# Indoor security patrol robot

**Who needs it and why**
- Security teams in office buildings and airport terminals. Guards walk the same rounds every night, and we want a robot to walk them, watch, and report.
- The public will pass close to it.

**Volume and cost**
- 10 robots a year.
- Aim: under 12,000 dollars each in parts and shop time.
- We are a small robot builder with two fitters. Our largest printer bed is 256 mm square. Any tooling must pay for itself over the first ten robots.

**Size and mass**
- At most 550 mm wide, 700 mm long and 1.4 m tall.
- At most 45 kg, so that two people can lift it.

**Moving about**
- At least 0.8 m/s forward on hard floor and carpet.
- Crosses door sills and cable covers 15 mm high.
- Turns round within a 1 m aisle.
- 4 hours' patrol on a charge, at 125 W on average. It must suit our 25.6 V chargers.
- Room air up to 35 °C.

**What it must see**
- Its surroundings all round, in height as well as in plan, out to 25 m.
- Pictures to all four sides, taken from above a 900 mm counter.
- Feet and stair edges close to its base.

**Safety**
- An emergency stop that a standing adult reaches, 0.75 to 1.0 m above the floor. It must survive a 150 N blow.
- At rest within 0.3 m from full speed on a smooth floor (friction 0.4).
- No single electrical fault may defeat the stop, and only a deliberate reset may restart the robot.
- Can be pushed away by hand when it has no power.

**Service**
- One person changes the battery in 10 minutes with hand tools.
- Boards and fuses can be reached without taking the robot off its wheels.

The designer's answer:

**A tall body on an uneven floor**

The brief asks for cameras above a counter, on a base short enough to turn in an aisle. The result is tall and narrow, so what a 15 mm sill does to the body matters most. I plan on 40 kg, or 392 N. Without wiring I expect 369 N, of which the front, middle and rear pairs of wheels carry 87, 142 and 140 N.

The cheap base has two driven wheels and castors. To pull a wheel over a 15 mm edge takes 0.79 of its load with a 140 mm wheel, but 2.3 times its load with a 50 mm castor. With 87 N on the front, that is 68 N against 200 N. A 140 mm castor would climb, but needs a free circle of about 220 mm to swing in, low down where I want the battery.

Four wheels on a rigid frame lift one wheel at every sill. If the frame pivots but the wheelbase is 350 mm, a 15 mm step still pitches the body 2.5°, which is 50 mm at the head. I choose six wheels on a rocker-bogie. The middle and rear wheels share a bogie, so a step under one lifts its pivot by half. The pitch there falls to 1.2° and the head moves about 26 mm; only the front wheels still tip it by the full 2.5°.

The rockers need a differential, or the body falls over. A gear differential would take space from the battery and cost more. I use a cross bar on a centre pin at the rear, with a ball-ended link to each rocker's tail. It swings 26° each way, which gives the rockers about 9.5°. A 150 N blow on the stop button acts 684 mm above the rocker shaft, which makes 103 N m. Two links at 201 mm hold that with 255 N each.

**Turning without tearing the carpet**

The four bogie wheels are driven, and the robot steers by running its sides at different speeds. Their 282 N, at 103 mm from the turning centre and friction 0.8, resist with about 23 N m. Plain front tyres, 350 mm ahead of that centre, would add 24 N m. The front wheels are therefore bought omni wheels that trail freely.

I put the front pair on a narrow track of 151 mm. The guards then sweep a circle of about 880 mm. On the rear wheels' track of 387 mm it would be about 970 mm, with 15 mm left on each side of the aisle.

Each driven wheel has a 24 V, 40 W brushless gearmotor. 0.10 N m through 25:1 at 80% gives 2 N m, and 3,750 rpm gives 150 rpm at the wheel. With a 127 mm tyre that is 1.0 m/s. Four wheels push with 126 N at rated torque, which covers the 68 N at the front. A driven wheel that lifts its own 71 N over the sill needs 71 N × 41 mm = 2.9 N m, against a peak of 5.

With the wheel on the gearhead's 8 mm shaft, 71 N at 56 mm would stress it to 79 MPa at rest, before any shock. Instead a turned carrier holds two 6001 bearings and a separate 12 mm axle. The gearhead's shaft floats in that axle and passes on torque alone.

**Plates and pins**

Rockers, bogie beams, cross bar and bar mount are all laser cut from 9.53 mm 6061-T6 plate, with their bearing and pin seats bored or reamed afterwards. One rocker drawing serves both sides, and so does one beam. That suits the cost aim. The laser leaves square edges on the rockers, which the fitters break by hand before anodising. All five pivots use the same turned housing with two 6002 bearings.

The rocker shaft is C45 steel, and weakest at its 15 mm bearing seats. With the whole robot on one side, 392 N act at the tyres, on average 83 mm outside the seat's shoulder, and stress it to about 98 MPa.

The chassis is a folded steel tray, open at the front for the battery. A lid of 4.76 mm aluminium sheet carries four 20 × 20 mm slotted posts, 793 mm long. A load-bearing shell would save the posts, but then its middle could not come off for service. Three aluminium decks hang on this mast. The lower two land on dowel pins through the posts, so nobody has to measure their height.

**A skin that leaves its tool**

A rounded body has no corners to catch people. It is 420 mm across, too large for our printer, and ten a year do not pay for injection moulds. I form it from ABS sheet, 4 mm thick when finished. An egg is widest in the middle and would lock in a single tool, so it becomes three tiers. The lower and upper ones taper one way each. The middle one bulges, so I split it upright into two equal doors from one tool.

The smaller covers are printed in PETG. The chassis cover is 383 mm long, so it comes in two halves that slide off forward and backward. The bogie cover lies corner to corner on the bed. The tyres are natural rubber, pressed in a small two-part mould.

**Seeing all round**

One fixed flat scanner sees a single slice and misses table tops. A 3D scanner sees enough, but I expect it to take too much of the budget. I mount three flat scanners of 30 m range on a turning head, one tilted 30° and two 55°, so their planes sweep the room. At 264°/s a turn takes 1.4 s.

The head motor stands beside the axis and drives a hollow spindle by belt, which leaves the centre free for an 18-way slip ring. At 1 A it gives 0.055 × 3.75 × 3 × 0.85 = 0.5 N m. Bringing a 1 kg head with its mass at 80 mm up to speed in a second needs about 0.03 N m. One four-point contact bearing, 50 × 65 × 7 mm, takes both weight and tilt.

Four cameras look out of the neck at 1,048 mm. Two depth sensors in the lower tier look 22° down, for feet and stair edges.

**Power and stopping**

The battery is 25.6 V, 20 Ah, or 512 Wh, and lies low in the tray. Computer, scanners, network, radio, cameras and fans take about 62 W, and the four held-off brakes 24 W. That leaves about 39 W for the motors and losses.

The stop button has two channels. Each drops its own relay and contactor, and the contactors are in series. Spring brakes then close on all four driven wheels. A latching lever on each brake frees it for pushing, and a switch prevents a restart until every lever is home. A tilt switch opens the same circuit at 10°.

**Leads, assembly and service**

Motor leads hang in loops below the floor, so the bogies can swing, and enter through two split glands. Higher up, rubber combs hold the leads clear of the deck edges. Two fans draw air in under the chassis covers and blow it out through 128 holes of 8 mm at the back.

The order is: shaft, tray and cross bar; rockers, bogies and wheels; lid and posts; lower tier with its deck; electronics and upper deck; top deck and head drive; upper tier, neck and head. Doors, battery and chassis covers go on last and come off first. A door has four screws. The battery comes out after four cover screws, one clamp with two screws, and its plugs.

**Check against the brief**

- Size: met, about 475 × 600 × 1,250 mm; the tail and the move of the front wheels must share the 100 mm left in length.
- Mass: 40 kg estimated, 41.4 kg with the larger battery; to be weighed with the tail.
- Speed: met on hard floor, 1.0 m/s at rated motor speed; to be tested on carpet.
- 15 mm sill: the torque suffices. I estimate 20 mm at friction 0.6, with the rear wheels the worst; to be tested.
- 1 m aisle: 880 mm swept, and about 2 mm more for each millimetre that the front wheels move forward; to be tested on carpet.
- 4 hours at 125 W: missed as the battery ages; to be tested when new. 512 Wh give 4.1 h only if a new battery is emptied completely, so there is no reserve for ageing. To give 500 Wh at 80% of its capacity it needs 500/0.8/25.6 = 24.4 Ah, so 25 Ah; that adds about 1.4 kg, and the tray is full, so it must grow.
- 25.6 V chargers: met in voltage; their plug must suit the keyed socket, which takes 10 A.
- 35 °C air: at an estimated 30 m³/h, even 125 W warms the air by about 13 K; to be tested.
- Sight: met for range (30 m), four sides and camera height. All-round cover in height is to be tested. Near the base: missed at the sides, because both depth sensors, 60° wide, look straight ahead and straight back, and the scanners' planes fall no steeper than 55° from the head. The lower tier needs one more sensor on each side; the view is then to be tested.
- Stop button height: met, 800 mm.
- 150 N blow: missed if the push lasts; a short blow is to be tested. The lid is the weakest place. In 3.04 mm sheet, with the button at 880 mm, I would expect it to yield from about 170 N, which is a thin margin; 4.76 mm sheet gives 170 × (4.76/3.04)² = 417 N, and the lower button a little more. A steady push there tips the robot forward sooner when a sill holds its free front wheels. At 880 mm about 369 N × 267 mm / (880 − 70) mm = 122 N would do it; at 800 mm, just above the loudspeaker's grille, it takes 369 × 267 / (800 − 70) = 135 N. For 150 N the front wheels must stand about 150 × 730/369 − 267 = 30 mm further forward. That needs a longer rocker and new covers, and the robot must still turn in the aisle.
- Stopping in 0.3 m: the braked wheels carry 282 N at rest, but 28 kg ride 323 mm above the bogie pivots, so slowing moves 28 × 323/350 = 26 N per m/s² onto the free front wheels. For the 37.6 kg without wiring, friction 0.4 then gives 0.4 × 282/(37.6 + 0.4 × 26) = 2.35 m/s² and 0.21 m, which leaves 0.09 s for relays and brakes to act; to be tested.
- Single fault and reset: to be tested on every robot, fault by fault. Two channels, two contactors in series and the reset button are laid out for it.
- Pushing by hand: to be tested. All four levers must be set, and from the side a hand reaches them through a gap of 67 mm between the wheel covers.
- Battery in 10 minutes: to be timed.
- Boards and fuses: met, behind the doors; the wheel drivers lie under the chassis covers, and the battery's own fuses come out with it.
- Cost: not costed. Formed shells, shared plates, printed covers and flat scanners serve it. Before release, parts and shop time must be priced against the 12,000 dollars, and the forming tools and tyre mould against what they save over the first ten robots.

The main weakness is tipping backward. About 28 kg ride 110 mm ahead of the bogie pivots, so roughly 50 N held against the body at table height lifts the front wheels. It comes from the short base, and a fall could hurt someone, so the tray needs a tail with rollers that catches the body just past 10°, when the tilt switch has opened, clears the sills and stays within the 700 mm of length. Pushes from both ends are then to be tested. Forward acceleration must be limited to 1.5 m/s² and reverse to 0.3 m/s, which the model doesn't show yet; the tilt switch cuts the drives.

The model that follows doesn't have the tail, the 25 Ah battery, the front wheels' new place or the side sensors yet, and all four hold up its release.

design.py (build123d, millimetres) builds the pieces and their assembly, and ends with product, the parts list, where each made piece names the folder of its shop programs. Its other words: bodies: what moves as one, the first standing still; joins: how the copies of a body hold; joints: a tree, each at 0 in the pose drawn; stops: copies that meet at the end of a range; loops: pins that close a linkage; couples: gears, screws, belts and cables; rolls: how it runs on the floor; cables: drawn only; order: each copy with the way it comes from, and how far; show: about six seconds of the product at work; along: threaded on before the wire is fixed; yearly: how many are made in a year; spec: the ratings, loads, sizes and flows of such a product; drives: what moves each axis. Part 1 of 4:

FILE: design.py
"""Indoor security patrol robot on a six-wheeled rocker-bogie base. The front is -y, and +x is its left."""
import math
from collections import defaultdict
from functools import cache

from build123d import *


# ---------------------------------------------------------------- stock and threads
PLATE, THICK, DECK, SHEET, THIN = 9.53, 4.76, 3.04, 2.28, 1.52  # aluminium plate, aluminium and steel sheet
WALL = 2.4  # printed covers
LEAD = 0.5  # lead-in chamfers
PITCH = {3: 0.5, 4: 0.7, 5: 0.8, 6: 1.0, 8: 1.25}
CLEAR = {3: 3.4, 4: 4.5, 5: 5.5, 6: 6.6}
CLINCH = {3: 4.2, 4: 5.4, 5: 6.4}  # holes for clinch nuts, which go wherever sheet is thinner than its screw
STANDOFF_D, STANDOFF_L, SINK_D, SINK_UNDER = 4.2, 10, 9.2, 0.12  # M3 clinch standoffs; countersinks for ISO 10642 M4, and how deep its head lies

# ---------------------------------------------------------------- axes of the running gear
WHEEL_D, OMNI_D = 127, 140
AXLE_Z, FRONT_Z, FRONT_Y = WHEEL_D / 2, OMNI_D / 2, -272
ROCKER_Y, ROCKER_Z, ROCKER_X = -85, 116, 101  # x of the rocker's inner face
BOGIE_Y, BOGIE_Z, BOGIE_ARM = 78, 120, 103  # a bogie's pivot, at the top of its arch, and how far each axle lies from it: both wheels carry alike
BOGIE_DROP = BOGIE_Z - AXLE_Z
MID_OUT = 22  # the middle wheels stand this much further out than the rear ones
LINK_Y, LINK_Z, TAIL_R = 116, 100, 14  # a link's lower eye, on the rocker's tail
MIDDLE_UP, REAR_UP = 13, 6  # degrees of a bogie's swing; the second stop catches the body long before it would balance
BAR_SWING = 26  # degrees each way, which give the rockers 9.5

# ---------------------------------------------------------------- the pivot that rockers, bogies and cross bar share
PIVOT_BEARING = (15, 32, 9, 20.4)  # 6002: bore, outside, width, inner ring
RING_GRIP = 0.01  # light press fits that only centre the rings; shoulders, spacers and nuts hold them
SPACER_L, PIVOT_SPACER_D = 14, 19
PIVOT_L = SPACER_L + 2 * PIVOT_BEARING[2]
PIVOT_D, PIVOT_NOSE, PIVOT_FLANGE_D, PIVOT_FLANGE_T, PIVOT_PCD = 40, 10, 56, 5, 48
FLANGE_D, FLANGE_T, FLANGE_NECK, FLANGE_PCD, FLANGE_SPIGOT_D, FLANGE_SPIGOT_L = 46, 6.5, 7.5, 32, 16, 6  # the pins of bogies and cross bar
SHAFT_D, THREAD_L, RELIEF_D, RELIEF_W = 18, 14, 6.2, 2  # M8 ends
BEAM_X = ROCKER_X + PLATE + FLANGE_NECK + PIVOT_NOSE
STOP_D, STOP_L, STOP_STUD, STOP_THREAD = 16, 27, 9, 8  # steel stop pins in urethane sleeves
STOP_R, STOP_ANGLE, STOP_SLOT_W, STOP_BOSS_R = 45, 205, 18, 13  # a bogie's stop pin, seen from its pivot; the closed slot that it runs in, and the rocker round it
BLOCK_W, BLOCK_T, BLOCK_UNDER, BLOCK_X, BLOCK_SCREWS = 40, 20, 15, 70, 28
SHAFT_MIDDLE_D, SHAFT_PLAY, SHAFT_FLAT, SHAFT_FLAT_W = 22, 0.05, 8, 8  # the rocker shaft: between the blocks, its play in them, and the set screws' flats from its axis

# ---------------------------------------------------------------- a wheel module; z runs outward from the gearhead's face
MOTOR_D, MOTOR_PCD, MOTOR_SPIGOT_D, MOTOR_SHAFT_D, MOTOR_SHAFT_L = 42, 35, 25, 8, 20  # 42 mm gearhead
MOTOR_KEY_W, MOTOR_KEY_L, MOTOR_KEY_Z, MOTOR_KEY_TOP = 3, 12, 12, 5.2  # the 3 x 3 key that comes in its shaft
GEARHEAD_L, MOTOR_L, ENCODER_L, BRAKE_L, LEVER_L = 40, 45, 14, 28, 45
MOTOR_END = GEARHEAD_L + MOTOR_L + BRAKE_L + ENCODER_L
LEVER_STUD, RELEASE_SWITCH_D, RELEASE_SWITCH_L = 6, 9, 12  # a brake's hand release, and the switch beside it
MOTOR_WAY = MOTOR_D + 0.5
CARRIER_D, CARRIER_PCD, CARRIER_PILOT_D, MOUNT_T, MOUNT_PILOT = 62, 52, 44, 5, 2
WHEEL_BEARING, SPACER_D = (12, 28, 8, 17.1), 15.5  # 6001
INNER_BEARING_Z = 21
OUTER_BEARING_Z = INNER_BEARING_Z + WHEEL_BEARING[2] + SPACER_L
BARREL_END, BARREL_D, SHOULDER_Z = OUTER_BEARING_Z + WHEEL_BEARING[2], 36, 32
AXLE_START, AXLE_HEAD_D, AXLE_SHOULDER_D = 6, 18, 16
AXLE_BORE, AXLE_SLOT_END = MOTOR_SHAFT_D + 0.1, 19  # the gearhead's shaft floats in the axle, and its key in an open slot
SHIM_T, WEB_T = 1, 12
WEB_Z = BARREL_END + SHIM_T
KEY_W, KEY_L, KEYWAY_FLOOR, KEYWAY_TOP = 4, 10, 3.5, 7.8  # DIN 6885 key 4 x 4 on a 12 shaft
KEY_Z = WEB_Z + WEB_T / 2 - 0.5
RIM_D, TYRE_Z, TYRE_W, TYRE_ROUND, WEB_HOLE_D, WEB_HOLE_PCD = 104, 43, 26, 9, 20, 62
POD_R, POD_ROUND, POD_FACE_Z, POD_DOME, POD_LOW, POD_CUT_R = 69.5, 13.5, 74, 4, 55, 74  # the tyre stands proud of its pod up to 35 above the floor
POD_BACK_H, POD_BACK_PCD, POD_SCREWS, POD_RIM_END = 9, 48, (15, 90, 165), 6
BOGIE_COVER_R, BOGIE_COVER_END_R, BOGIE_COVER_H, BOGIE_ARCH, BOGIE_COVER_SCREW = 32, 38, 39, (100, 55), (69, -37.5)  # the arch: centre under the pivot, radius
PIVOT_CAP_D, PIVOT_CAP_L, PIVOT_CAP_ROUND, PIVOT_CAP_HOLE = 36, 36, 7, 30  # the knob on each bogie cover

# ---------------------------------------------------------------- front wheels and their covers
OMNI_ROLLERS, OMNI_ROLLER_D, OMNI_ROLLER_L, OMNI_ROW, OMNI_DISC_R, OMNI_BOLT_PCD = 8, 18, 34, 9.5, 48, 62
OMNI_BORE, OMNI_W, COLLAR_D, COLLAR_T = 12, 26, 24, 3
PIN_NECK, PIN_SHANK_D, PIN_COLLAR_D, PIN_COLLAR_T, PIN_SPIGOT_D, PIN_SPIGOT_L, PIN_TAP = 12.5, 16, 22, 3, 12, 9, 13  # their stub axles
GUARD_R, GUARD_IN, GUARD_OUT, GUARD_ROUND, GUARD_TILT, GUARD_LOW = 75, 54, 119, 8, 10, 12
FRONT_ARM_SLOPE, GUARD_SCREWS = 35, (30, 56)
KNEE = [(-215, 100, 28), (-148, 112, 34), (-188, 146, 42)]  # y, z, radius of the knee cover's outline
KNEE_IN, KNEE_OUT, KNEE_ROUND, KNEE_SCREWS = 97, 117, 6, [(-176, 134), (-140, 128)]

# ---------------------------------------------------------------- chassis
FLOOR_Z, TRAY_X, TRAY_FRONT, TRAY_TOP, TRAY_END_TOP, TRAY_FLANGE = 130, 88, -188, 200, 186, 28
FLOOR_TOP = FLOOR_Z + SHEET
LID_Z, LID_Y, LID_LEG_Z, LID_SCREW_Z, LID_SCREW_Y = 228, 74, 184, 192, (-55, 0, 55)
HULL = [  # z, half width, front, rear, corner radius of the chassis cover
    (146, 94, -203, 180, 14), (168, 94, -203, 180, 14), (190, 94, -203, 177, 14), (201, 94, -201, 171, 16),
    (209, 94, -194, 164, 21), (216, 94, -179, 156, 32), (225, 95, -155, 143, 54), (235, 99, -132, 127, 80),
    (247, 104, -116, 115, 99), (261, 110, -113, 113, 108), (273, 116, -117, 117, 115), (283, 119, -120, 120, 118)]
HULL_GAP, COVER_BOSS_D = 0.3, 14
COVER_SCREWS = {-1: [(-25, 174), (-100, 191)], 1: [(25, 174), (80, 191)]}  # y and z on each side of the front and the rear half
BATTERY, BATTERY_Y = (155, 215, 72), -61
RAIL, RAIL_X, RAIL_SCREWS = (15, 200), 55, 160  # the battery stands on two solid rails, 2 above the heads of the shaft blocks' screws
PAD, PAD_SQUEEZED = (56, 10, 3), 2  # closed-cell EPDM foam under each clamp's lip; it carries no weight
CLAMP_W, CLAMP_LIP, CLAMP_FOOT, CLAMP_SCREWS, CLAMP_EARS = 60, 14, 15, 36, (8, 36)
EARTH_SPOT = (-26, 78)
GLAND_AT, GLAND_THREAD, GLAND_HOLE = (56, 70), 25, 25.3  # split glands, whose holes pass the leads' plugs
GLAND_BORES = {"middle": (-4.5, 0, 6), "rear": (4.5, 0, 6), "brakes": (0, -7, 3)}  # x, y, diameter

# ---------------------------------------------------------------- the cross bar that makes the rockers move in opposition, under the rear cover
BALL_W, BALL_D, ROD_END_D, ROD_END_W, ROD_END_L = 8, 11.1, 18, 6, 27  # M5 rod end, ISO 12240-4
BALL_SPACER_D, BALL_SPACER_T, LINK_L, LINK_X, BAR_HALF_H, BAR_STOP_X = 8, 3, 68, 76, 10, 46
BAR_Z, BAR_Y = LINK_Z + LINK_L, LINK_Y + BALL_W / 2 + BALL_SPACER_T  # y of the bar's front face
TRAY_REAR = BAR_Y - PIVOT_NOSE - FLANGE_NECK - PLATE
BAR_STOP_RISE = (BAR_HALF_H + STOP_D / 2 + BAR_STOP_X * math.sin(math.radians(BAR_SWING))) / math.cos(math.radians(BAR_SWING))
BAR_MOUNT_X, BAR_MOUNT_Z, BAR_MOUNT_TOP, BAR_MOUNT_SCREW = 78, 27, 54, (69, 19)

# ---------------------------------------------------------------- egg, frame and decks
EGG = [(92, 245), (126, 285), (157, 335), (181, 390), (194, 437), (206, 510), (210, 585), (208, 650),
       (201, 717), (186, 810), (171, 890), (153, 970), (141, 1018)]  # radius, z
EGG_BOTTOM, LOWER_SEAM, UPPER_SEAM, EGG_TOP, SEAM = 285, 437, 717, 970, 0.8
SHELL, GLUE = 4, 0.1
SPLIT_AZIMUTH, DOOR_SCREW_ANGLE, DOOR_SCREW_Z = 135, 3, (448, 708)  # the middle tier is two doors, which meet over two pairs of tabs
DOOR_HOLE = 6.5  # the doors float by 1.25 round their screws
LOWER_DECK_Z, UPPER_DECK_Z, DECK_R, DECK_WAY_D = 422, 695, 176, 72  # undersides
COMB_D, COMB_BORE, COMB_T, LANE_R = 86, 42, 3, 27  # rubber cable combs over the decks' central holes
LANES = {0: 4, 45: 6, 67.5: 3, 90: 4, 112.5: 4, 135: 7, 157.5: 6, 180: 6, 202.5: 6, 225: 3, 270: 3, 292.5: 3, 315: 5}  # azimuth and cable diameter
TAB_R, TAB_ANGLE, TAB_T, TAB_LIP, TAB_FOOT, TAB_BACK, TAB_LAP = 166, 12, 5, 10, 9, 10, 24
TAB_FLOAT, TAB_SLOT_W, TAB_LEDGE = 2, 5.5, 2.5  # the tabs slide so far in or out to meet the formed shells; the ledge that sets their height
POST, POST_AT, POST_L = 20, 60, 793  # 20 x 20 profile with 6 mm slots
DOWEL_D, REST_L = 4, 30  # the decks land on pins through the posts, which set their heights
SLOT_W, SLOT_LIP, SLOT_INSIDE, SLOT_DEPTH = 6.2, 1.8, 11, 6.1
BRACKET_LEG, BRACKET_T, BRACKET_HOLE = 28, 3, 17
PANEL_W, PANEL_H, PANEL_Z, PANEL_SCREW_Z = 180, 220, 578, 100
ITX, ITX_HOLES = 170, [(-78.65, 74.84), (78.83, 51.98), (-78.65, -80.1), (78.83, -80.1)]  # mini-ITX
PANEL_HOLE, PANEL_NOTCH, PANEL_HEAD_D = 22.5, (3.2, 24.1), 30  # 22 mm fittings, IEC 60947-5-1: the hole, its key notch's width and the size over both
BEZEL_D, BEZEL_LAND, BEZEL_HOLE, BEZEL_SADDLE_R = 48, 3, 38, 187  # each has a flat land within the 1 to 6 that it clamps
STOP_BUTTON_AT, RESET_BUTTON_AT, MAIN_SWITCH_AT, CHARGE_SOCKET_AT = (90, 800), (90, 860), (70, 372), (110, 372)  # azimuth, z; the stop button sits low, where a push tips the robot least
SENSORS_AT = [(270, 372), (90, 372)]  # the floor sensors look square out of the lower tier, 22 degrees down and over the wheels
SENSOR, SENSOR_SCREWS, SENSOR_NOSE_D, SENSOR_SEAT, SENSOR_MOUNT = (20, 16, 12), 30, 12, 14, (42, 20)  # the seat lies so far under the egg's surface
SENSOR_WINDOW = SENSOR_NOSE_D + 0.4
SPEAKER_D, SPEAKER_H, SPEAKER_SCREWS, SPEAKER_Y, SPEAKER_Z = 56, 24, 66, 177, 748
VENT_D, VENT_PITCH = 5.5, (2.4, 7)  # the grille: degrees round the egg, and rise from row to row
VENTS = [(90 + VENT_PITCH[0] * (i - (6 - abs(row)) / 2), SPEAKER_Z + VENT_PITCH[1] * row) for row in range(-3, 4) for i in range(7 - abs(row))]
OUTLET_D, OUTLET_PITCH, OUTLET_FIRST, OUTLET_ROWS = 8, (3.5, 12), (15, 738), 8  # a square field of air outlets on each side of it: degrees from the back, and z
OUTLETS = [(90 + side * (OUTLET_FIRST[0] + OUTLET_PITCH[0] * i), OUTLET_FIRST[1] + OUTLET_PITCH[1] * row) for side in (-1, 1) for i in range(OUTLET_ROWS) for row in range(OUTLET_ROWS)]
BAFFLE_BORE, BAFFLE_T, BAFFLE_SQUEEZE = 338, 8, 2  # the foam ring between the upper deck and the doors
POWER_BOARD, POWER_BOARD_Y, HEAD_BOARD, SAFETY_BOARD = (100, 64), 116, (84, 56), (96, 100)
PANEL_BOARDS = {"Head board": (HEAD_BOARD, -48, -90), "Safety board": (SAFETY_BOARD, 50, 0)}  # on the back of the computer panel: size, height above its middle, turn
BOARD_T, BOARD_INSET, BOARD_HOLE, BOARD_CORNER, BATTERY_VOLTS = 1.6, 5, 3.2, 3, 25.6
SOCKETS = {
    "Power board": {"battery": (-41, 4), "drives": (-24, -16), "safety": (6, -14), "converter": (32, -14)},
    "Head board": {"supply": (-35, 11), "motor": (-36, -7), "zero": (36, -10), "sync": (25, -22), "computer": (33, 9)},
    "Safety board": {"supply": (-41, -12), "drivers": (-41, -29), "contactor 1": (41, 12), "contactor 2": (-41, 12), "charger": (41, -11), "computer": (41, -28),
                     "head": (-18, -43), "stop": (-8, 44), "reset": (10, 44), "tilt": (0, -44), "left brakes": (14, -44), "right brakes": (28, -44)}}
UNITS = {  # length, width, height and places (x, y, turn) of the boxed units that stand on two ears
    "Wheel driver": ((72, 44, 20), [(26, 0, 90), (-26, 0, 90)]), "Contactor": ((46, 40, 50), [(-80, 114, 90), (80, 114, 90)]),
    "Inertial unit": ((36, 26, 12), [(-90, -108, 90)]), "Fuse block": ((50, 32, 26), [(90, -108, 90)]),
    "Converter": ((74, 56, 32), [(132, 0, 90)]), "Network switch": ((74, 56, 24), [(-132, 0, -90)]), "Radio": ((70, 36, 20), [(0, -140, 0)]),
    "Tilt switch": ((36, 26, 16), [(0, 64, 0)])}
DECK_UNITS = [name for name in UNITS if name != "Wheel driver"]
EAR, EAR_T = 6, 3
FAN, FAN_H, FAN_SCREWS, FAN_X = 60, 25, 50, 134

# ---------------------------------------------------------------- neck
TOP_DECK_Z = LID_Z + POST_L + THICK  # its upper face
TOP_DECK_R, RING_BORE, RING_SCREW_R, RING_COLLAR = 126, 108, 120.5, 6  # the ring's bore passes over the lenses
NECK_TAB_LAP, NECK_TAB_T, NECK_TAB_ANGLE = 15, 3, 40
SILL_Z, SILL_R, BAND_R, BAND_TOP_R, BAND_T = TOP_DECK_Z + SHELL, 137, 127, 120, 2
WINDOW_W, WINDOW_H, WINDOW_ROUND = 76, 24, 7
VISOR_W, VISOR_H, VISOR_Y, VISOR_ROUND, VISOR_RIM = 168, 35, -130, 7, 4
PILLAR_D, PILLAR_L, PILLAR_AT, PILLAR_TAP = 10, 41, 43, 10
MOTOR_DECK_Z, MOTOR_DECK_R = TOP_DECK_Z + PILLAR_L + THICK, 98  # its upper face
CONE_R, CONE_TOP_R, CONE_TOP, CONE_FLOOR_T, CONE_SCREW_R, LIP_R, LIP_H = 125, 106, 1130, 4, 90, 97, 4.5
CORE_R, CORE_FLAT, CORE_SCREW_R, CORE_SCREW_ANGLE = 96, 90, 84, 25
CAMERA, CAMERA_Z, CAMERA_SCREWS, LENS_D, LENS_L = (32, 30, 16), 1048, 24, 15, 18
CAMERA_WAY = (12, 20)  # the window under each camera, in which its plug hangs and through which a USB plug passes

# ---------------------------------------------------------------- head drive: 3 mm pitch belt, 20 to 60 teeth
BELT_PITCH, BELT_W, BELT_T, BELT_CENTRES, BELT_Z = 3, 6, 1.3, 48.8, 13  # 225 long
SMALL_TEETH, LARGE_TEETH, PULLEY_Z, PULLEY_H = 20, 60, 3.5, 14.5
HEAD_MOTOR_D, HEAD_MOTOR_L, HEAD_MOTOR_PCD, HEAD_MOTOR_SPIGOT, HEAD_SHAFT_D, HEAD_SHAFT_L = 32, 96, 26, 16, 6, 22
HEAD_BEARING = (50, 65, 7, 55)  # four-point contact
RISER_L, RISER_AT, HOUSING_D, HOUSING_FLOOR = 26, 32, 113, 3
HOUSING_Z = MOTOR_DECK_Z + RISER_L
HOUSING_H = HOUSING_FLOOR + HEAD_BEARING[2] - 0.1
OUTER_CLAMP, INNER_CLAMP = (61, 82, 74), (33, 54, 41)  # bore, outside, screw circle
SPINDLE_BORE, SPINDLE_LOW_D, SPINDLE_H, CUP_D, CUP_FLOOR = 25, 32, 21, 36, 8  # the spindle ends in a cup for the head's spigot
SPINDLE_Z = HOUSING_Z + HOUSING_FLOOR  # the underside of the bearing
SPINDLE_LOW_L = RISER_L + HOUSING_FLOOR - PULLEY_Z
HUB_FLANGE_D, HUB_FLANGE_T, HUB_PCD, HUB_PILOT_D, HUB_SPIGOT_L = 70, 4, 60, 40, 10
HUB_FLAT, HUB_FLAT_W, HUB_SCREW_DROP = 17, 8, 5
HUB_DOWEL, HUB_DOWEL_L, HUB_DOWEL_PROUD, HUB_DOWEL_HOLE = (0, -22.5), 10, 3.5, 8
INSERT_GRIP, INSERT_FLANGE, INSERT_NOSE, PLUG_L, SOCKET_L = 0.15, (29, 1.4), (18, 2.5), 8, 12  # the two halves of the head's connector
INSERT_KEY_W, INSERT_KEYWAY_TOP = 3, 14  # each half has a key, in a keyway square to the dowel
HUB_Z = SPINDLE_Z + SPINDLE_H  # the underside of its flange
ROTOR_Z, ROTOR_R = HUB_Z + HUB_FLANGE_T, 94  # its underside
ROTOR_TOP = ROTOR_Z + DECK
SLIP_D, SLIP_L, SLIP_FLANGE_D, SLIP_PCD, SLIP_STUB_D, SLIP_STUB_L, BUSH_T, BUSH_GRIP = 22, 40, 44, 35, 12, 16, 5, 0.3  # 18-way capsule
ZERO_R, ZERO_SCREWS, FLAG_L = 48, 18, 16
ZERO_WAY, PORT_WAY, PORT_WAY_D = (62, -27), (55, -92), 24  # holes for cables and their plugs in the decks

# ---------------------------------------------------------------- head
CAP = [(105.5, 1131), (97, 1150), (85, 1172), (71, 1193), (54, 1213), (36, 1231), (18, 1241), (0, 1244)]  # radius, z
CAP_SCREW_R, CAP_SCREWS = 86, (50, 230, 340)
SCANNER, SCANNER_BASE_H, SCANNER_H, SCANNER_D, SCANNER_SCREWS = 50, 35, 70, 41, 40
LOW_SCANNER, HIGH_SCANNER = (41, 1154, 55), (44, 1183, 30)  # radius and z of the foot, and the tilt from upright
SCANNERS = [(102, HIGH_SCANNER), (170, LOW_SCANNER), (290, LOW_SCANNER)]  # azimuth
SCANNER_FOOT_R, SCANNER_FOOT_SCREWS, HIGH_LEG_R = 72, 24, 70


# ================================================================ drawing aids
def polar(radius, degrees):
    return radius * math.cos(math.radians(degrees)), radius * math.sin(math.radians(degrees))


def ring_of(diameter, count, start=0):
    return [polar(diameter / 2, start + 360 * k / count) for k in range(count)]


def corners_of(x, y):
    return [(x, y), (-x, y), (-x, -y), (x, -y)]


def frame(origin, z=(0, 0, 1), x=None):
    return Location(Plane(origin, x_dir=x, z_dir=z))


def outline(corners):
    """A face inside corners (x, y); a third number rounds that corner or, if negative, chamfers it."""
    points, edges, ends = [Vector(*c[:2]) for c in corners], [], []
    for k, (corner, here) in enumerate(zip(corners, points)):
        size = corner[2] if len(corner) > 2 else 0
        back, ahead = (points[k - 1] - here).normalized(), (points[(k + 1) % len(points)] - here).normalized()
        half = math.radians(back.get_angle(ahead)) / 2
        reach = size / math.tan(half) if size > 0 else -size
        a, b = here + back * reach, here + ahead * reach
        ends.append((a, b))
        if size > 0:
            edges.append(Edge.make_three_point_arc(a, here + (back + ahead).normalized() * (size / math.sin(half) - size), b))
        elif size < 0:
            edges.append(Edge.make_line(a, b))
    edges += [Edge.make_line(ends[k - 1][1], ends[k][0]) for k in range(len(ends)) if (ends[k - 1][1] - ends[k][0]).length > 1e-6]
    face = Face(Wire(edges))
    return face if face.normal_at().Z > 0 else -face


def wrapped(circles, grow=0.0):
    """The face that a taut band encloses when it runs anticlockwise round circles (x, y, radius); a negative radius is a hollow."""
    rounds = [(Vector(x, y), r + grow) for x, y, r in circles]
    normals = []
    for (a, ra), (b, rb) in zip(rounds, rounds[1:] + rounds[:1]):
        normals.append(math.atan2((b - a).Y, (b - a).X) - math.acos((ra - rb) / (b - a).length))
    edges = []
    for k, (centre, r) in enumerate(rounds):
        on = lambda angle, c=centre, radius=r: c + Vector(math.cos(angle), math.sin(angle)) * radius
        turn = (normals[k] - normals[k - 1]) % math.tau - (math.tau if r < 0 else 0)
        edges.append(Edge.make_three_point_arc(on(normals[k - 1]), on(normals[k - 1] + turn / 2), on(normals[k])))
        edges.append(Edge.make_line(on(normals[k]), on(normals[k], *rounds[(k + 1) % len(rounds)])))
    return Face(Wire(edges))


def half_section(corners):
    """A sketch of (radius, z) corners, to revolve about z."""
    return Plane.XZ * outline(corners)


def bent_strip(corners, thickness):
    """The section of sheet that lies to the left of the line through corners, bent with an inside radius of one thickness."""
    points = [Vector(*c) for c in corners]
    lefts = [Vector(0, 0, 1).cross(b - a).normalized() for a, b in zip(points, points[1:])]
    near, far = [tuple(points[0])[:2]], [tuple(points[0] + lefts[0] * thickness)[:2]]
    for point, a, b in zip(points[1:], lefts, lefts[1:]):
        outside = a.cross(b).Z > 0
        near.append((point.X, point.Y, thickness * (1 + outside)))
        far.append((*tuple(point + (a + b) * (thickness / (1 + a.dot(b))))[:2], thickness * (2 - outside)))
    return outline(near + [tuple(points[-1])[:2], tuple(points[-1] + lefts[-1] * thickness)[:2]] + far[::-1])


UP, DOWN = (Align.CENTER, Align.CENTER, Align.MIN), (Align.CENTER, Align.CENTER, Align.MAX)


def holes(spots, diameter, depth, on=Location()):
    """Holes that go in along -z of the plane on."""
    with Locations(*[on * (spot if isinstance(spot, Location) else Pos(*spot)) for spot in spots]):
        Cylinder(diameter / 2, depth, align=DOWN, mode=Mode.SUBTRACT)


def blind_taps(spots, size, depth, on=Location()):
    """Threads of that depth, drilled three pitches deeper."""
    holes(spots, size, depth, on)
    holes(spots, size - PITCH[size], depth + 3 * PITCH[size], on)


def countersinks(spots, depth):
    """Holes for countersunk M4 screws; each spot has z outward."""
    holes([spot * top(1) for spot in spots], CLEAR[4], depth + 1)
    with Locations(*[spot * top(0.5) for spot in spots]):
        Cone(2, SINK_D / 2 + 0.5, SINK_D / 2 - 1.5, align=DOWN, mode=Mode.SUBTRACT)


def top(z):
    return Pos(0, 0, z)


def underside(z=0):
    return Pos(0, 0, z) * Rot(180, 0, 0)


def edges_at(part, z):
    return part.edges().filter_by_position(Axis.Z, z - 0.01, z + 0.01)


def evenly(rows, count):
    """Rows at even steps on curves that pass through the given ones without overshooting."""
    steps = [math.hypot(b[0] - a[0], max(abs(v - u) for u, v in zip(a[1:4], b[1:4]))) for a, b in zip(rows, rows[1:])]
    rates = [[(v - u) / h for u, v in zip(a, b)] for a, b, h in zip(rows, rows[1:], steps)]
    slopes = [rates[0], *([2 * p * q / (p + q) if p * q > 0 else 0 for p, q in zip(a, b)] for a, b in zip(rates, rates[1:])), rates[-1]]
    out = []
    for i in range(count):
        s, k = i * sum(steps) / (count - 1), 0
        while k < len(steps) - 1 and s > steps[k]:
            s, k = s - steps[k], k + 1
        t, h = s / steps[k], steps[k]
        out.append([(1 + 2 * t) * (1 - t) ** 2 * a + t * (1 - t) ** 2 * h * p + t * t * (3 - 2 * t) * b + t * t * (t - 1) * h * q
                    for a, b, p, q in zip(rows[k], rows[k + 1], slopes[k], slopes[k + 1])])
    return out


# ================================================================ the egg
@cache
def egg_line(inset=0.0):
    """The egg's meridian in the XY plane, so far under its surface."""
    line = Edge.make_spline([Vector(r, z) for r, z in EGG])
    return Edge.make_spline([line.position_at(k / 32) + Vector(0, 0, 1).cross(line.tangent_at(k / 32)) * inset for k in range(33)])


def egg_point(z, inset=0.0):
    """The radius at height z, and the outward normal there."""
    line, low, high = egg_line(inset), 0.0, 1.0
    for _ in range(30):
        middle = (low + high) / 2
        low, high = (middle, high) if line.position_at(middle).Y < z else (low, middle)
    return line.position_at(low).X, line.tangent_at(low).cross(Vector(0, 0, 1))


def on_egg(azimuth, z):
    """A frame on the egg's surface, z outward."""
    r, normal = egg_point(z)
    return Rot(0, 0, azimuth) * frame((r, 0, z), (normal.X, 0, normal.Y), (0, 1, 0))


def egg_section(z0, z1, outer, inner=None):
    """A sketch of what lies between two depths under the surface, or between one and the axis."""
    def side(inset):
        heights = [z0 + (z1 - z0) * k / 12 for k in range(13)]
        if inset is None:
            return Edge.make_line((0, z0), (0, z1))
        return Edge.make_spline([Vector(egg_point(z, inset)[0], z) for z in heights])
    a, b = side(outer), side(inner)
    return Plane.XZ * Face(Wire([a, Edge.make_line(a @ 1, b @ 1), b, Edge.make_line(b @ 0, a @ 0)]))


LOWER_TIER, MIDDLE_TIER, UPPER_TIER = (EGG_BOTTOM, LOWER_SEAM - SEAM / 2), (LOWER_SEAM + SEAM / 2, UPPER_SEAM - SEAM / 2), (UPPER_SEAM + SEAM / 2, EGG_TOP - SEAM / 2)


def make_lower_shell():
    with BuildPart() as shell:
        revolve(egg_section(*LOWER_TIER, 0, SHELL), Axis.Z)
        holes([on_egg(*spot) * top(2) for spot in (MAIN_SWITCH_AT, CHARGE_SOCKET_AT)], BEZEL_HOLE, 10)
        holes([on_egg(*spot) * top(2) for spot in SENSORS_AT], SENSOR_WINDOW, 10)
    return shell.part


SENSOR_SPOTS = [(side * SENSOR_SCREWS / 2, 0) for side in (-1, 1)]


def make_sensor_mount():
    """Bonded inside the lower tier, where the sensor's nose centres it on its window; z = 0 is the sensor's seat"""
    azimuth, z = SENSORS_AT[0]
    seat = on_egg(azimuth, z) * top(-SENSOR_SEAT)
    room = seat.inverse() * revolve(egg_section(z - 30, z + 30, SHELL + GLUE), Axis.Z)
    with BuildPart() as mount:
        with BuildSketch():
            RectangleRounded(*SENSOR_MOUNT, 4)
        extrude(amount=SENSOR_SEAT)
        add(room, mode=Mode.INTERSECT)
        holes([underside()], SENSOR_WINDOW, SENSOR_SEAT)
        holes(SENSOR_SPOTS, 2.3, 7.5, underside())
    return mount.part


def make_switch_bezel():
    """Bonded on the egg, it gives a 22 mm fitting a flat land with its key notch; the nut lies inside its spigot"""
    spigot, (notch, over) = BEZEL_HOLE / 2 - GLUE, PANEL_NOTCH
    with BuildPart() as bezel:
        revolve(half_section([(0, -SHELL), (BEZEL_D / 2, -SHELL), (BEZEL_D / 2, BEZEL_LAND, -1), (0, BEZEL_LAND)]), Axis.Z)
        with Locations((0, 0, -BEZEL_SADDLE_R)):
            Cylinder(BEZEL_SADDLE_R, 2 * BEZEL_D, rotation=(90, 0, 0), mode=Mode.SUBTRACT)
        revolve(half_section([(0, -SHELL), (spigot, -SHELL, -LEAD), (spigot, 1), (0, 1)]), Axis.Z)
        holes([(0, 0)], 2 * spigot - 4, SHELL)
        holes([(0, 0)], PANEL_HOLE, BEZEL_LAND, top(BEZEL_LAND))
        Box(notch, over - PANEL_HOLE / 2, BEZEL_LAND, align=(Align.CENTER, Align.MIN, Align.MIN), mode=Mode.SUBTRACT)
    return bezel.part


DOOR_SCREWS = [(azimuth, z) for azimuth in (DOOR_SCREW_ANGLE, 180 - DOOR_SCREW_ANGLE) for z in DOOR_SCREW_Z]


def make_middle_shell():
    """Half of the middle tier: a door that comes off with four screws and bares the boards, fuses and computer."""
    with BuildPart() as shell:
        revolve(Rot(0, 0, -90) * egg_section(*MIDDLE_TIER, 0, SHELL), Axis.Z)
        holes([on_egg(*spot) * top(2) for spot in DOOR_SCREWS], DOOR_HOLE, 10)
        split(bisect_by=Plane((0, SEAM / 2, 0), z_dir=(0, 1, 0)))
    return shell.part


def make_upper_shell():
    with BuildPart() as shell:
        revolve(egg_section(*UPPER_TIER, 0, SHELL), Axis.Z)
        holes([on_egg(*spot) * top(2) for spot in (STOP_BUTTON_AT, RESET_BUTTON_AT)], BEZEL_HOLE, 10)
        holes([on_egg(*spot) * top(2) for spot in VENTS], VENT_D, 10)  # the loudspeaker's grille
        holes([on_egg(*spot) * top(2) for spot in OUTLETS], OUTLET_D, 10)
    return shell.part


INSERT_SEAT = top(-SHELL - 2 * GLUE)


def tab_pad(z0, z1):
    """Corners along the inside of the egg."""
    return [(egg_point(z, SHELL + GLUE)[0], z) for z in (z0 + (z1 - z0) * k / 5 for k in range(6))]


def shell_tab(corners, screw_z):
    """A sector with holes for two M4 inserts, one for each door."""
    revolve(Rot(0, 0, -TAB_ANGLE / 2) * half_section(corners), Axis.Z, TAB_ANGLE)
    holes([on_egg(way * DOOR_SCREW_ANGLE, screw_z) * INSERT_SEAT * top(1) for way in (-1, 1)], 5, 9)


def make_lower_tab():
    """Screwed under the deck, which sets its angle, and then bonded into the lower tier. Its ledge is bonded on the tier's trimmed rim, which sets its height, and holds the seam open"""
    rim, sill, ledge = LOWER_TIER[1] + GLUE, MIDDLE_TIER[0] - GLUE, egg_point(LOWER_SEAM, SHELL)[0] + TAB_LEDGE
    foot, crest, inner = rim - TAB_LAP, DOOR_SCREW_Z[0] + TAB_LIP, DECK_R + TAB_FLOAT + 1
    with BuildPart() as tab:
        shell_tab([(TAB_R - TAB_FOOT, foot), *tab_pad(foot, rim), (ledge, rim), (ledge, sill), *tab_pad(sill, crest), (inner, crest), (inner, LOWER_DECK_Z),
                   (TAB_R - TAB_FOOT, LOWER_DECK_Z)], DOOR_SCREW_Z[0])
        holes([(TAB_R, 0)], 5, 10, top(LOWER_DECK_Z))  # for an M4 insert
    return tab.part


TAB_FOOT_SPOTS = [polar(TAB_R, way * DOOR_SCREW_ANGLE) for way in (-1, 1)]


def make_middle_tab():
    """Screwed on the upper deck through slots; its lip guides the upper tier"""
    foot, crest = UPPER_DECK_Z + THICK, UPPER_SEAM + TAB_LIP
    lip = egg_point(crest, SHELL + GLUE)[0] - 0.3
    with BuildPart() as tab:
        shell_tab([(TAB_R - TAB_FOOT, foot), *tab_pad(foot, UPPER_SEAM - 1), (lip, UPPER_SEAM - 1), (lip, crest, -2), (lip - TAB_BACK, crest),
                   (lip - TAB_BACK, foot + TAB_T, -2), (TAB_R - TAB_FOOT, foot + TAB_T)], DOOR_SCREW_Z[1])
        with BuildSketch(Plane.XY.offset(foot)):
            with Locations(*TAB_FOOT_SPOTS):
                SlotCenterToCenter(2 * TAB_FLOAT, CLEAR[4])
        extrude(amount=TAB_T, mode=Mode.SUBTRACT)
    return tab.part


def make_seam_strip():
    """Bonded behind one edge of each door; it laps under the other door"""
    with BuildPart() as strip:
        revolve(egg_section(LOWER_SEAM + 25, UPPER_DECK_Z - BAFFLE_T - 3, SHELL + GLUE, 2 * SHELL + GLUE), Axis.Z, 8)
    return strip.part


# ================================================================ neck
RING_SLOPE = (egg_point(EGG_TOP)[0] - SILL_R) / (SILL_Z - EGG_TOP)


def ring_radius(z):
    return SILL_R + (SILL_Z - z) * RING_SLOPE


def ring_line(beyond):
    """The outer face of the neck ring's skirt, sill and collar, so far past their trimmed edges."""
    foot, collar, rise = EGG_TOP - beyond, RING_BORE + SHELL + 0.5, RING_COLLAR + beyond
    return [(ring_radius(foot), foot), (SILL_R, SILL_Z), (collar, SILL_Z), (collar - rise * math.tan(math.radians(4)), SILL_Z + rise)]


def make_neck_ring():
    """A formed skirt whose sill lies on the top deck; a collar stiffens its opening."""
    with BuildPart() as ring:
        revolve(Plane.XZ * bent_strip(ring_line(5), SHELL), Axis.Z)
        split(bisect_by=Plane.XY.offset(EGG_TOP))
        split(bisect_by=Plane.XY.offset(SILL_Z + RING_COLLAR), keep=Keep.BOTTOM)
        countersinks([Pos(*spot, SILL_Z) for spot in ring_of(2 * RING_SCREW_R, 4, 45)], SHELL)  # they centre it on the deck
    return ring.part


def make_neck_tab():
    """Bonded behind the joint of upper tier and neck ring, which it centres"""
    low, high, under = EGG_TOP - NECK_TAB_LAP, EGG_TOP + NECK_TAB_LAP, (SHELL + GLUE) * math.hypot(1, RING_SLOPE)
    face = [(egg_point(low, SHELL + GLUE)[0], low), (ring_radius(EGG_TOP) - under, EGG_TOP), (ring_radius(high) - under, high)]
    with BuildPart() as tab:
        revolve(Rot(0, 0, -NECK_TAB_ANGLE / 2) * half_section(face + [(r - NECK_TAB_T, z) for r, z in face[::-1]]), Axis.Z, NECK_TAB_ANGLE)
    return tab.part


BAND_FOOT, BAND_TOP = SILL_Z + 0.5, MOTOR_DECK_Z - GLUE


def make_window_band():
    """Smoked, with an opening in front of each camera."""
    with BuildPart() as band:
        revolve(half_section([(BAND_R - BAND_T, BAND_FOOT), (BAND_R, BAND_FOOT), (BAND_TOP_R, BAND_TOP), (BAND_TOP_R - BAND_T, BAND_TOP)]), Axis.Z)
        for across in (Plane.XZ, Plane.YZ):
            with BuildSketch(across):
                with Locations((0, CAMERA_Z)):
                    RectangleRounded(WINDOW_W, WINDOW_H, WINDOW_ROUND)
            extrude(amount=BAND_R + 1, both=True, mode=Mode.SUBTRACT)
    return band.part


def make_visor():
    """The flat-fronted frame round the front camera's window."""
    low, high = (Vector(0, -math.sqrt(r ** 2 - (VISOR_W / 2) ** 2) - 1.5, z) for r, z in ((BAND_R, BAND_FOOT), (BAND_TOP_R, BAND_TOP)))
    with BuildPart() as visor:
        with BuildSketch(Plane.XZ):
            with Locations((0, CAMERA_Z)):
                RectangleRounded(VISOR_W, VISOR_H, VISOR_ROUND)
                RectangleRounded(VISOR_W - 2 * VISOR_RIM, VISOR_H - 2 * VISOR_RIM, VISOR_ROUND - VISOR_RIM, mode=Mode.SUBTRACT)
        extrude(amount=-VISOR_Y)
        chamfer(visor.faces().sort_by(Axis.Y)[0].edges(), 0.8)
        revolve(half_section([(0, BAND_FOOT), (BAND_R + GLUE, BAND_FOOT), (BAND_TOP_R + GLUE, BAND_TOP), (0, BAND_TOP)]), Axis.Z, mode=Mode.SUBTRACT)
        split(bisect_by=Plane(low, z_dir=Vector(1, 0, 0).cross(high - low)))  # blunts the cheeks
    return visor.part


def make_camera_core():
    """A black drum behind the window, with a flat and a lens hole for each camera."""
    height = PILLAR_L - 0.6
    with BuildPart() as core:
        with BuildSketch():
            Circle(CORE_R)
            Rectangle(2 * CORE_FLAT, 2 * CORE_FLAT, mode=Mode.INTERSECT)
        extrude(amount=height)
        with BuildSketch():
            Circle(CORE_R - WALL)
            Rectangle(2 * (CORE_FLAT - WALL), 2 * (CORE_FLAT - WALL), mode=Mode.INTERSECT)
        extrude(amount=height, mode=Mode.SUBTRACT)
        with BuildSketch():  # ears
            with PolarLocations(CORE_SCREW_R + 2, 2, CORE_SCREW_ANGLE):
                SlotOverall(17, 11)
        extrude(amount=4)
        holes(ring_of(2 * CORE_SCREW_R, 2, CORE_SCREW_ANGLE), CLEAR[3], 4, top(4))
        for turn in range(4):
            flat = Rot(0, 0, 90 * turn) * frame((CORE_FLAT, 0, CAMERA_Z - TOP_DECK_Z), (1, 0, 0), (0, 1, 0))
            holes([(0, 0)], LENS_D + 1, WALL, flat)
            holes([(side * CAMERA_SCREWS / 2, 0) for side in (-1, 1)], CLEAR[3], WALL, flat)
    return core.part


def make_neck_cone():
    z, floor, spigot = MOTOR_DECK_Z, MOTOR_DECK_Z + CONE_FLOOR_T, BAND_TOP_R - BAND_T - GLUE  # the spigot centres the window band
    with BuildPart() as cone:
        revolve(half_section([
            (CONE_SCREW_R - 6, z), (spigot - WALL, z), (spigot - WALL, z - 3), (spigot, z - 3, -LEAD), (spigot, z),
            (CONE_R, z, -2), (CONE_TOP_R, CONE_TOP), (LIP_R + WALL, CONE_TOP), (LIP_R + WALL, CONE_TOP + LIP_H),
            (LIP_R, CONE_TOP + LIP_H), (LIP_R, CONE_TOP - 2), (CONE_TOP_R + 2, CONE_TOP - 15), (CONE_R - 4, floor), (CONE_SCREW_R - 6, floor)]), Axis.Z)
        holes(ring_of(2 * CONE_SCREW_R, 4), CLEAR[3], CONE_FLOOR_T, top(floor))
        holes([(0, 0)], 8, 25, frame((0, CONE_R - 5, HUB_Z - HUB_SCREW_DROP), (0, 1, 0)))  # a key finds the spindle's set screw here when the upper scanner looks back
    return cone.part


# ================================================================ head
def scanner_frame(azimuth, seat):
    """At the middle of a scanner's foot: z along its axis, x outward and down."""
    r, z, tilt = seat
    return Rot(0, 0, azimuth) * Pos(r, 0, z) * Rot(0, tilt, 0)


def cap_section(inset):
    line = Edge.make_spline([Vector(r, z) for r, z in CAP], tangents=[Vector(-0.42, 1), Vector(-1, 0)])
    points = [line.position_at(k / 16) + Vector(0, 0, 1).cross(line.tangent_at(k / 16)) * inset for k in range(17)]
    side = Edge.make_spline(points, tangents=[line % 0, line % 1])
    foot = Vector(0, points[0].Y)
    return Plane.XZ * Face(Wire([side, Edge.make_line(side @ 1, foot), Edge.make_line(foot, side @ 0)]))


def blister(grow):
    """The hump that hides the foot of the upper scanner."""
    with BuildPart() as hump:
        with BuildSketch(Plane.XY.offset(-8)):
            RectangleRounded(SCANNER + 2 * grow, SCANNER + 2 * grow, 8 + grow)
        extrude(amount=8 + SCANNER_BASE_H + grow)
        fillet(edges_at(hump, SCANNER_BASE_H + grow), 3 + grow)
    return scanner_frame(*SCANNERS[0]) * hump.part


def make_head_cap():
    outer_hump, inner_hump = blister(0.8 + WALL), blister(0.8)
    with BuildPart() as cap:
        revolve(Rot(0, 0, 20) * cap_section(0), Axis.Z)
        add(outer_hump)
        revolve(Rot(0, 0, 20) * cap_section(WALL), Axis.Z, mode=Mode.SUBTRACT)
        add(inner_hump, mode=Mode.SUBTRACT)
        for azimuth in CAP_SCREWS:  # feet on the rotor plate
            foot = half_section([(CAP_SCREW_R - 6, ROTOR_TOP), (CAP_SCREW_R + 6, ROTOR_TOP), (CAP_SCREW_R + 6, 1135), (97, 1141), (98.5, 1144),
                                 (CAP_SCREW_R - 2, 1171), (CAP_SCREW_R - 6, 1171)])
            extrude(Rot(0, 0, azimuth) * foot, 5, both=True)
            holes([Rot(0, 0, azimuth) * Pos(CAP_SCREW_R, 0) * underside(ROTOR_TOP)], 4, 8)  # for an M3 insert
        for scanner in SCANNERS:
            holes([(0, 0)], SCANNER_D + 2, SCANNER_H - SCANNER_BASE_H + 2, scanner_frame(*scanner) * top(SCANNER_H))
    return cap.part


# ================================================================ chassis cover
def hull_sections(way):
    """Level sections of the cover's wall, from the skirt up to the collar, for the half toward way along y."""
    rows = [(z, half, rear if way > 0 else -front, radius) for z, half, front, rear, radius in evenly(HULL, 24)]
    for k, (z, half, end, radius) in enumerate(rows):
        below, above = rows[max(k - 1, 0)], rows[min(k + 1, len(rows) - 1)]
        beside, ahead = (WALL * math.hypot(1, (above[i] - below[i]) / (above[0] - below[0])) for i in (1, 2))
        inside = [(half - beside, way * HULL_GAP), (half - beside, way * (end - ahead), radius - beside)]
        outside = [(half, way * HULL_GAP), (half, way * end, radius)]
        other = lambda corners: [(-x, *rest) for x, *rest in corners[::-1]]
        yield top(z) * outline(outside + other(outside) + other(inside)[::-1] + inside[::-1])


def cover_screws(way, x):
    return [sideways(side, x, y, z) for side in (1, -1) for y, z in COVER_SCREWS[way]]


def chassis_cover(way):
    """Half of the sculpted cover. It ends just under the egg, so that the front half slides off the battery and the rear half off the cross bar and glands."""
    half = HULL[0][1]
    with BuildPart() as cover:
        loft(list(hull_sections(way)))
        extrude(cover.faces().sort_by(Axis.Z)[-1], 1)
        with Locations(*cover_screws(way, TRAY_X)):  # bosses on the tray's walls
            Cone(COVER_BOSS_D / 2 - 2, COVER_BOSS_D / 2 + 2, half - TRAY_X - WALL / 2, align=UP)
        countersinks(cover_screws(way, half), half - TRAY_X)
    return cover.part


def make_front_cover():
    return chassis_cover(-1)


def make_rear_cover():
    return chassis_cover(1)


# ================================================================ wheel, bogie and rocker covers
def pod_section(inset):
    rim = POD_R - POD_ROUND
    with BuildSketch(Plane.XZ) as sketch:
        with BuildLine():
            side = Line((POD_R - inset, SHOULDER_Z), (POD_R - inset, POD_FACE_Z - POD_ROUND))
            shoulder = JernArc(side @ 1, (0, 1), POD_ROUND - inset, 90 - math.degrees(2 * math.atan(POD_DOME / rim)))
            dome = TangentArc(shoulder @ 1, (0, POD_FACE_Z + POD_DOME - inset), tangent=shoulder % 1)
            Polyline(dome @ 1, (0, SHOULDER_Z), side @ 0)
        make_face()
    return sketch.sketch


def make_wheel_pod():
    """A domed shell that stands still over the wheel and is cut away where the tyre meets the floor."""
    outer, room = pod_section(0), revolve(pod_section(WALL), Axis.Z)
    with BuildPart() as pod:
        revolve(outer, Axis.Z)
        add(room, mode=Mode.SUBTRACT)
        with Locations((0, POD_CUT_R - POD_LOW)):
            Cylinder(POD_CUT_R, 2 * POD_FACE_Z, align=UP, mode=Mode.INTERSECT)
        opening = min(pod.faces(), key=lambda face: face.center().Y)
        fillet([edge for edge in opening.edges() if room.distance_to(edge @ 0.5) < 0.02], 0.5)  # blunts the feather edge
        holes(pod_screws(POD_R + 1), CLEAR[3], WALL + 2)
    return pod.part


def pod_screws(radius):
    return [Rot(0, 0, angle) * frame((radius, 0, SHOULDER_Z + POD_BACK_H / 2), (1, 0, 0)) for angle in POD_SCREWS]

def make_pod_back():
    rim = POD_R - WALL - 0.2
    with BuildPart() as back:
        revolve(half_section([(BARREL_D / 2 + 0.2, SHOULDER_Z), (rim, SHOULDER_Z), (rim, SHOULDER_Z + POD_BACK_H, -LEAD), (rim - WALL, SHOULDER_Z + POD_BACK_H),
                              (rim - WALL, SHOULDER_Z + WALL), (BARREL_D / 2 + 0.2, SHOULDER_Z + WALL)]), Axis.Z)
        with Locations(*[Rot(0, 0, angle) * Pos(rim - 6, 0, SHOULDER_Z) for angle in POD_SCREWS]):
            Box(10, 9, POD_BACK_H, align=UP)
        with Locations((0, POD_CUT_R - POD_LOW)):
            Cylinder(POD_CUT_R, 2 * POD_FACE_Z, align=UP, mode=Mode.INTERSECT)
        with Locations((0, -POD_RIM_END - POD_R / 2, SHOULDER_Z + WALL)):  # the rim ends short of the opening
            Box(2 * POD_R, POD_R, POD_BACK_H, align=UP, mode=Mode.SUBTRACT)
        holes(pod_screws(rim + 1), 2.3, 10.5)
        holes(ring_of(CARRIER_PCD, 4, 45), 8, WALL, top(SHOULDER_Z + WALL))
        holes(ring_of(POD_BACK_PCD, 2), CLEAR[3], WALL, top(SHOULDER_Z + WALL))
    return back.part


BOGIE_AXLES = [(side * BOGIE_ARM, -BOGIE_DROP) for side in (-1, 1)]
BOGIE_OUTLINE = [(*BOGIE_AXLES[0], BOGIE_COVER_END_R), (0, -BOGIE_ARCH[0], -BOGIE_ARCH[1]), (*BOGIE_AXLES[1], BOGIE_COVER_END_R), (0, 0, BOGIE_COVER_R)]
BOGIE_COVER_SCREWS = [(side * BOGIE_COVER_SCREW[0], BOGIE_COVER_SCREW[1]) for side in (-1, 1)]
BED_TURN = 45  # the bogie cover is drawn as it lies in the printer, corner to corner
WELL_D, WELL_FLOOR = 8.6, 3  # the screws of the covers sit at the bottom of wells


def screw_wells(spots, seat, face):
    """Hollow bosses from a cover's face down to the plate that carries it."""
    with Locations(*[(*spot, seat) for spot in spots]):
        Cylinder(WELL_D / 2 + 1.8, face - seat - 1, align=UP)
    holes(spots, WELL_D, face - seat - WELL_FLOOR + 5, top(face + 5))
    holes(spots, CLEAR[4], face - seat, top(face))


def make_bogie_cover():
    with BuildPart() as room:
        extrude(wrapped(BOGIE_OUTLINE, -WALL), BOGIE_COVER_H - WALL)
        fillet(edges_at(room, BOGIE_COVER_H - WALL), 6 - WALL)
    with BuildPart() as cover:
        extrude(wrapped(BOGIE_OUTLINE), BOGIE_COVER_H)
        fillet(edges_at(cover, BOGIE_COVER_H), 6)
        add(room.part, mode=Mode.SUBTRACT)
        holes(BOGIE_AXLES, CARRIER_D + 1, 10, top(BOGIE_COVER_H))
        holes([(0, 0)], PIVOT_CAP_HOLE, WALL, top(BOGIE_COVER_H))
        screw_wells(BOGIE_COVER_SCREWS, PLATE, BOGIE_COVER_H)
    with BuildPart() as askew:
        add(cover.part, rotation=(0, 0, BED_TURN))
    return askew.part


def make_pivot_cap():
    """The round knob over a bogie's pivot nut; its spigot is bonded in the cover."""
    r, spigot = PIVOT_CAP_D / 2, PIVOT_CAP_HOLE / 2 - GLUE
    with BuildPart() as cap:
        revolve(half_section([(0, PIVOT_CAP_L), (0, PIVOT_CAP_L - WALL), (spigot - WALL, PIVOT_CAP_L - WALL, PIVOT_CAP_ROUND - WALL), (spigot - WALL, -WALL),
                              (spigot, -WALL, -LEAD), (spigot, 0), (r, 0), (r, PIVOT_CAP_L, PIVOT_CAP_ROUND)]), Axis.Z)
    return cap.part


GUARD_SPOTS = [tuple(Vector(FRONT_Y, FRONT_Z) + Vector(*polar(along, FRONT_ARM_SLOPE)))[:2] for along in GUARD_SCREWS]


def make_left_guard():
    """A half-round guard over an omni wheel. Its x and y are the robot's y and z; its z is the robot's x."""
    inner, lip = GUARD_R - WALL, GUARD_R - 6
    section = half_section([(0, GUARD_OUT), (GUARD_R, GUARD_OUT, GUARD_ROUND), (GUARD_R, GUARD_IN, 5), (lip, GUARD_IN), (lip, GUARD_IN + WALL),
                            (inner, GUARD_IN + WALL, 5 - WALL), (inner, GUARD_OUT - WALL, GUARD_ROUND - WALL), (0, GUARD_OUT - WALL)])
    with BuildPart() as guard:
        revolve(Pos(FRONT_Y, FRONT_Z) * Rot(0, 0, -90) * section, Axis((FRONT_Y, FRONT_Z, 0), (0, 0, 1)))
        hem = Plane((FRONT_Y, FRONT_Z - GUARD_LOW, 0), z_dir=(*polar(1, 90 - GUARD_TILT), 0))
        split(bisect_by=hem)
        fillet(guard.faces().filter_by(hem).edges(), 0.8)
        with Locations(Pos(FRONT_Y, FRONT_Z, ROCKER_X - 1) * Rot(0, 0, FRONT_ARM_SLOPE) * Pos(GUARD_R - 15, -20)):  # the rocker's way in
            Box(50, 96, PLATE + 2, align=UP, mode=Mode.SUBTRACT)
        screw_wells(GUARD_SPOTS, ROCKER_X + PLATE, GUARD_OUT)
    return guard.part


def make_right_guard():
    left = make_left_guard()
    with BuildPart() as guard:
        add(left)
        mirror(about=Plane.XY, mode=Mode.REPLACE)
    return guard.part


def make_left_knee_cover():
    """Fairs the rocker's front arm into the guard."""
    with BuildPart() as room:
        extrude(top(KNEE_IN) * wrapped(KNEE, -WALL), KNEE_OUT - KNEE_IN - WALL)
        fillet(edges_at(room, KNEE_OUT - WALL), KNEE_ROUND - WALL)
    with BuildPart() as cover:
        extrude(top(KNEE_IN) * wrapped(KNEE), KNEE_OUT - KNEE_IN)
        fillet(edges_at(cover, KNEE_OUT), KNEE_ROUND)
        add(room.part, mode=Mode.SUBTRACT)
        holes([(FRONT_Y, FRONT_Z)], 2 * GUARD_R + 1, KNEE_OUT, top(KNEE_OUT))
        fillet(cover.faces().sort_by_distance((FRONT_Y, FRONT_Z, KNEE_OUT))[0].edges().filter_by_position(Axis.Z, KNEE_IN + 1, KNEE_OUT + 1), 0.6)
        extrude(top(KNEE_IN) * wrapped(rocker_outline(), 0.7), ROCKER_X + PLATE + 0.7 - KNEE_IN, mode=Mode.SUBTRACT)
        screw_wells(KNEE_SCREWS, ROCKER_X + PLATE, KNEE_OUT)
    return cover.part


def make_right_knee_cover():
    left = make_left_knee_cover()
    with BuildPart() as cover:
        add(left)
        mirror(about=Plane.XY, mode=Mode.REPLACE)
    return cover.part


# ================================================================ rockers, bogies and cross bar
PIVOT_SCREWS, FLANGE_SCREWS = ring_of(PIVOT_PCD, 4, 45), ring_of(FLANGE_PCD, 4, 45)
BOSS_R = PIVOT_FLANGE_D / 2 + 2
BOGIE_STOP = tuple(Vector(BOGIE_Y, BOGIE_Z) + Vector(*polar(STOP_R, STOP_ANGLE)))[:2]


def pivot_seat(x, y):
    """The bore and the four threads that take a pivot housing in a plate."""
    holes([(x, y)], PIVOT_D, PLATE, top(PLATE))
    holes(PIVOT_SCREWS, 4, PLATE, Pos(x, y, PLATE))


def flange_seat(x, y):
    """The bore and the four holes that take a flanged pin in a plate."""
    holes([(x, y)], FLANGE_SPIGOT_D, PLATE, top(PLATE))
    holes(FLANGE_SCREWS, CLEAR[5], PLATE, Pos(x, y, PLATE))


def rocker_outline():
    """y, z, radius; it arches over the middle motor's highest place."""
    motor = Vector(BOGIE_Y, BOGIE_Z) + Vector(*BOGIE_AXLES[0]).rotate(Axis.Z, -MIDDLE_UP)
    return [(FRONT_Y, FRONT_Z, 18), (-175, 75, -38), (ROCKER_Y, ROCKER_Z, BOSS_R), (motor.X, motor.Y, -MOTOR_D / 2 - 4),
            (*BOGIE_STOP, STOP_BOSS_R), (LINK_Y, LINK_Z, TAIL_R), (BOGIE_Y, BOGIE_Z, FLANGE_D / 2 + 3), (-35, 125, 38), (-180, 128, 25)]


def make_rocker():
    circles = rocker_outline()
    with BuildPart() as rocker:
        extrude(wrapped(circles), PLATE)
        pivot_seat(ROCKER_Y, ROCKER_Z)
        flange_seat(BOGIE_Y, BOGIE_Z)
        holes([(FRONT_Y, FRONT_Z)], PIN_SPIGOT_D, PLATE, top(PLATE))
        holes([(LINK_Y, LINK_Z)], 5, PLATE, top(PLATE))
        holes([BOGIE_STOP], STOP_THREAD, PLATE, top(PLATE))
        holes(GUARD_SPOTS + KNEE_SCREWS, 4, PLATE, top(PLATE))
    return rocker.part


def make_bogie_beam():
    """The rocker's stop pin runs in its slot, out of a finger's reach under the cover"""
    a, b = (Vector(*polar(STOP_R, STOP_ANGLE + turn)) for turn in (MIDDLE_UP, -REAR_UP))
    with BuildPart() as beam:
        extrude(wrapped(BOGIE_OUTLINE, -WALL - 1), PLATE)
        pivot_seat(0, 0)
        holes(BOGIE_AXLES, MOTOR_WAY, PLATE, top(PLATE))
        for axle in BOGIE_AXLES:
            holes(ring_of(CARRIER_PCD, 4, 45), 4, PLATE, Pos(*axle, PLATE))
        holes(BOGIE_COVER_SCREWS, 4, PLATE, top(PLATE))
        with BuildSketch():
            with Locations((a + b) / 2):
                SlotOverall((b - a).length + STOP_D, STOP_SLOT_W, rotation=STOP_ANGLE + (MIDDLE_UP - REAR_UP) / 2 + 90)
        extrude(amount=PLATE, mode=Mode.SUBTRACT)
    return beam.part


def make_cross_bar():
    h, x, boss = BAR_HALF_H, BOSS_R + 6, (0, 0, BOSS_R)
    with BuildPart() as bar:
        extrude(wrapped([(-LINK_X, 0, h), (-x, -h - 10, -10), boss, (x, -h - 10, -10), (LINK_X, 0, h), (x, h + 10, -10), boss, (-x, h + 10, -10)]), PLATE)
        pivot_seat(0, 0)
        holes([(-LINK_X, 0), (LINK_X, 0)], 5, PLATE, top(PLATE))
    return bar.part


BAR_STOPS, BAR_MOUNT_SCREWS = [(side * BAR_STOP_X, BAR_STOP_RISE) for side in (-1, 1)], corners_of(*BAR_MOUNT_SCREW)


def make_bar_mount():
    """The tray's rear wall. Its two horns hold the bar's stop pins up under the cover's roof"""
    half = [(BAR_MOUNT_X, -BAR_MOUNT_Z, 6), (BAR_MOUNT_X, BAR_MOUNT_Z, 10), (BAR_STOP_X + 8, BAR_MOUNT_TOP, 10), (BAR_STOP_X - 10, BAR_MOUNT_TOP, 10), (18, BAR_MOUNT_Z, 10)]
    with BuildPart() as mount:
        extrude(outline(half + [(-x, *rest) for x, *rest in half[::-1]]), PLATE)
        flange_seat(0, 0)
        holes(BAR_STOPS, STOP_THREAD, PLATE, top(PLATE))
        holes(BAR_MOUNT_SCREWS, 5, PLATE, top(PLATE))
    return mount.part
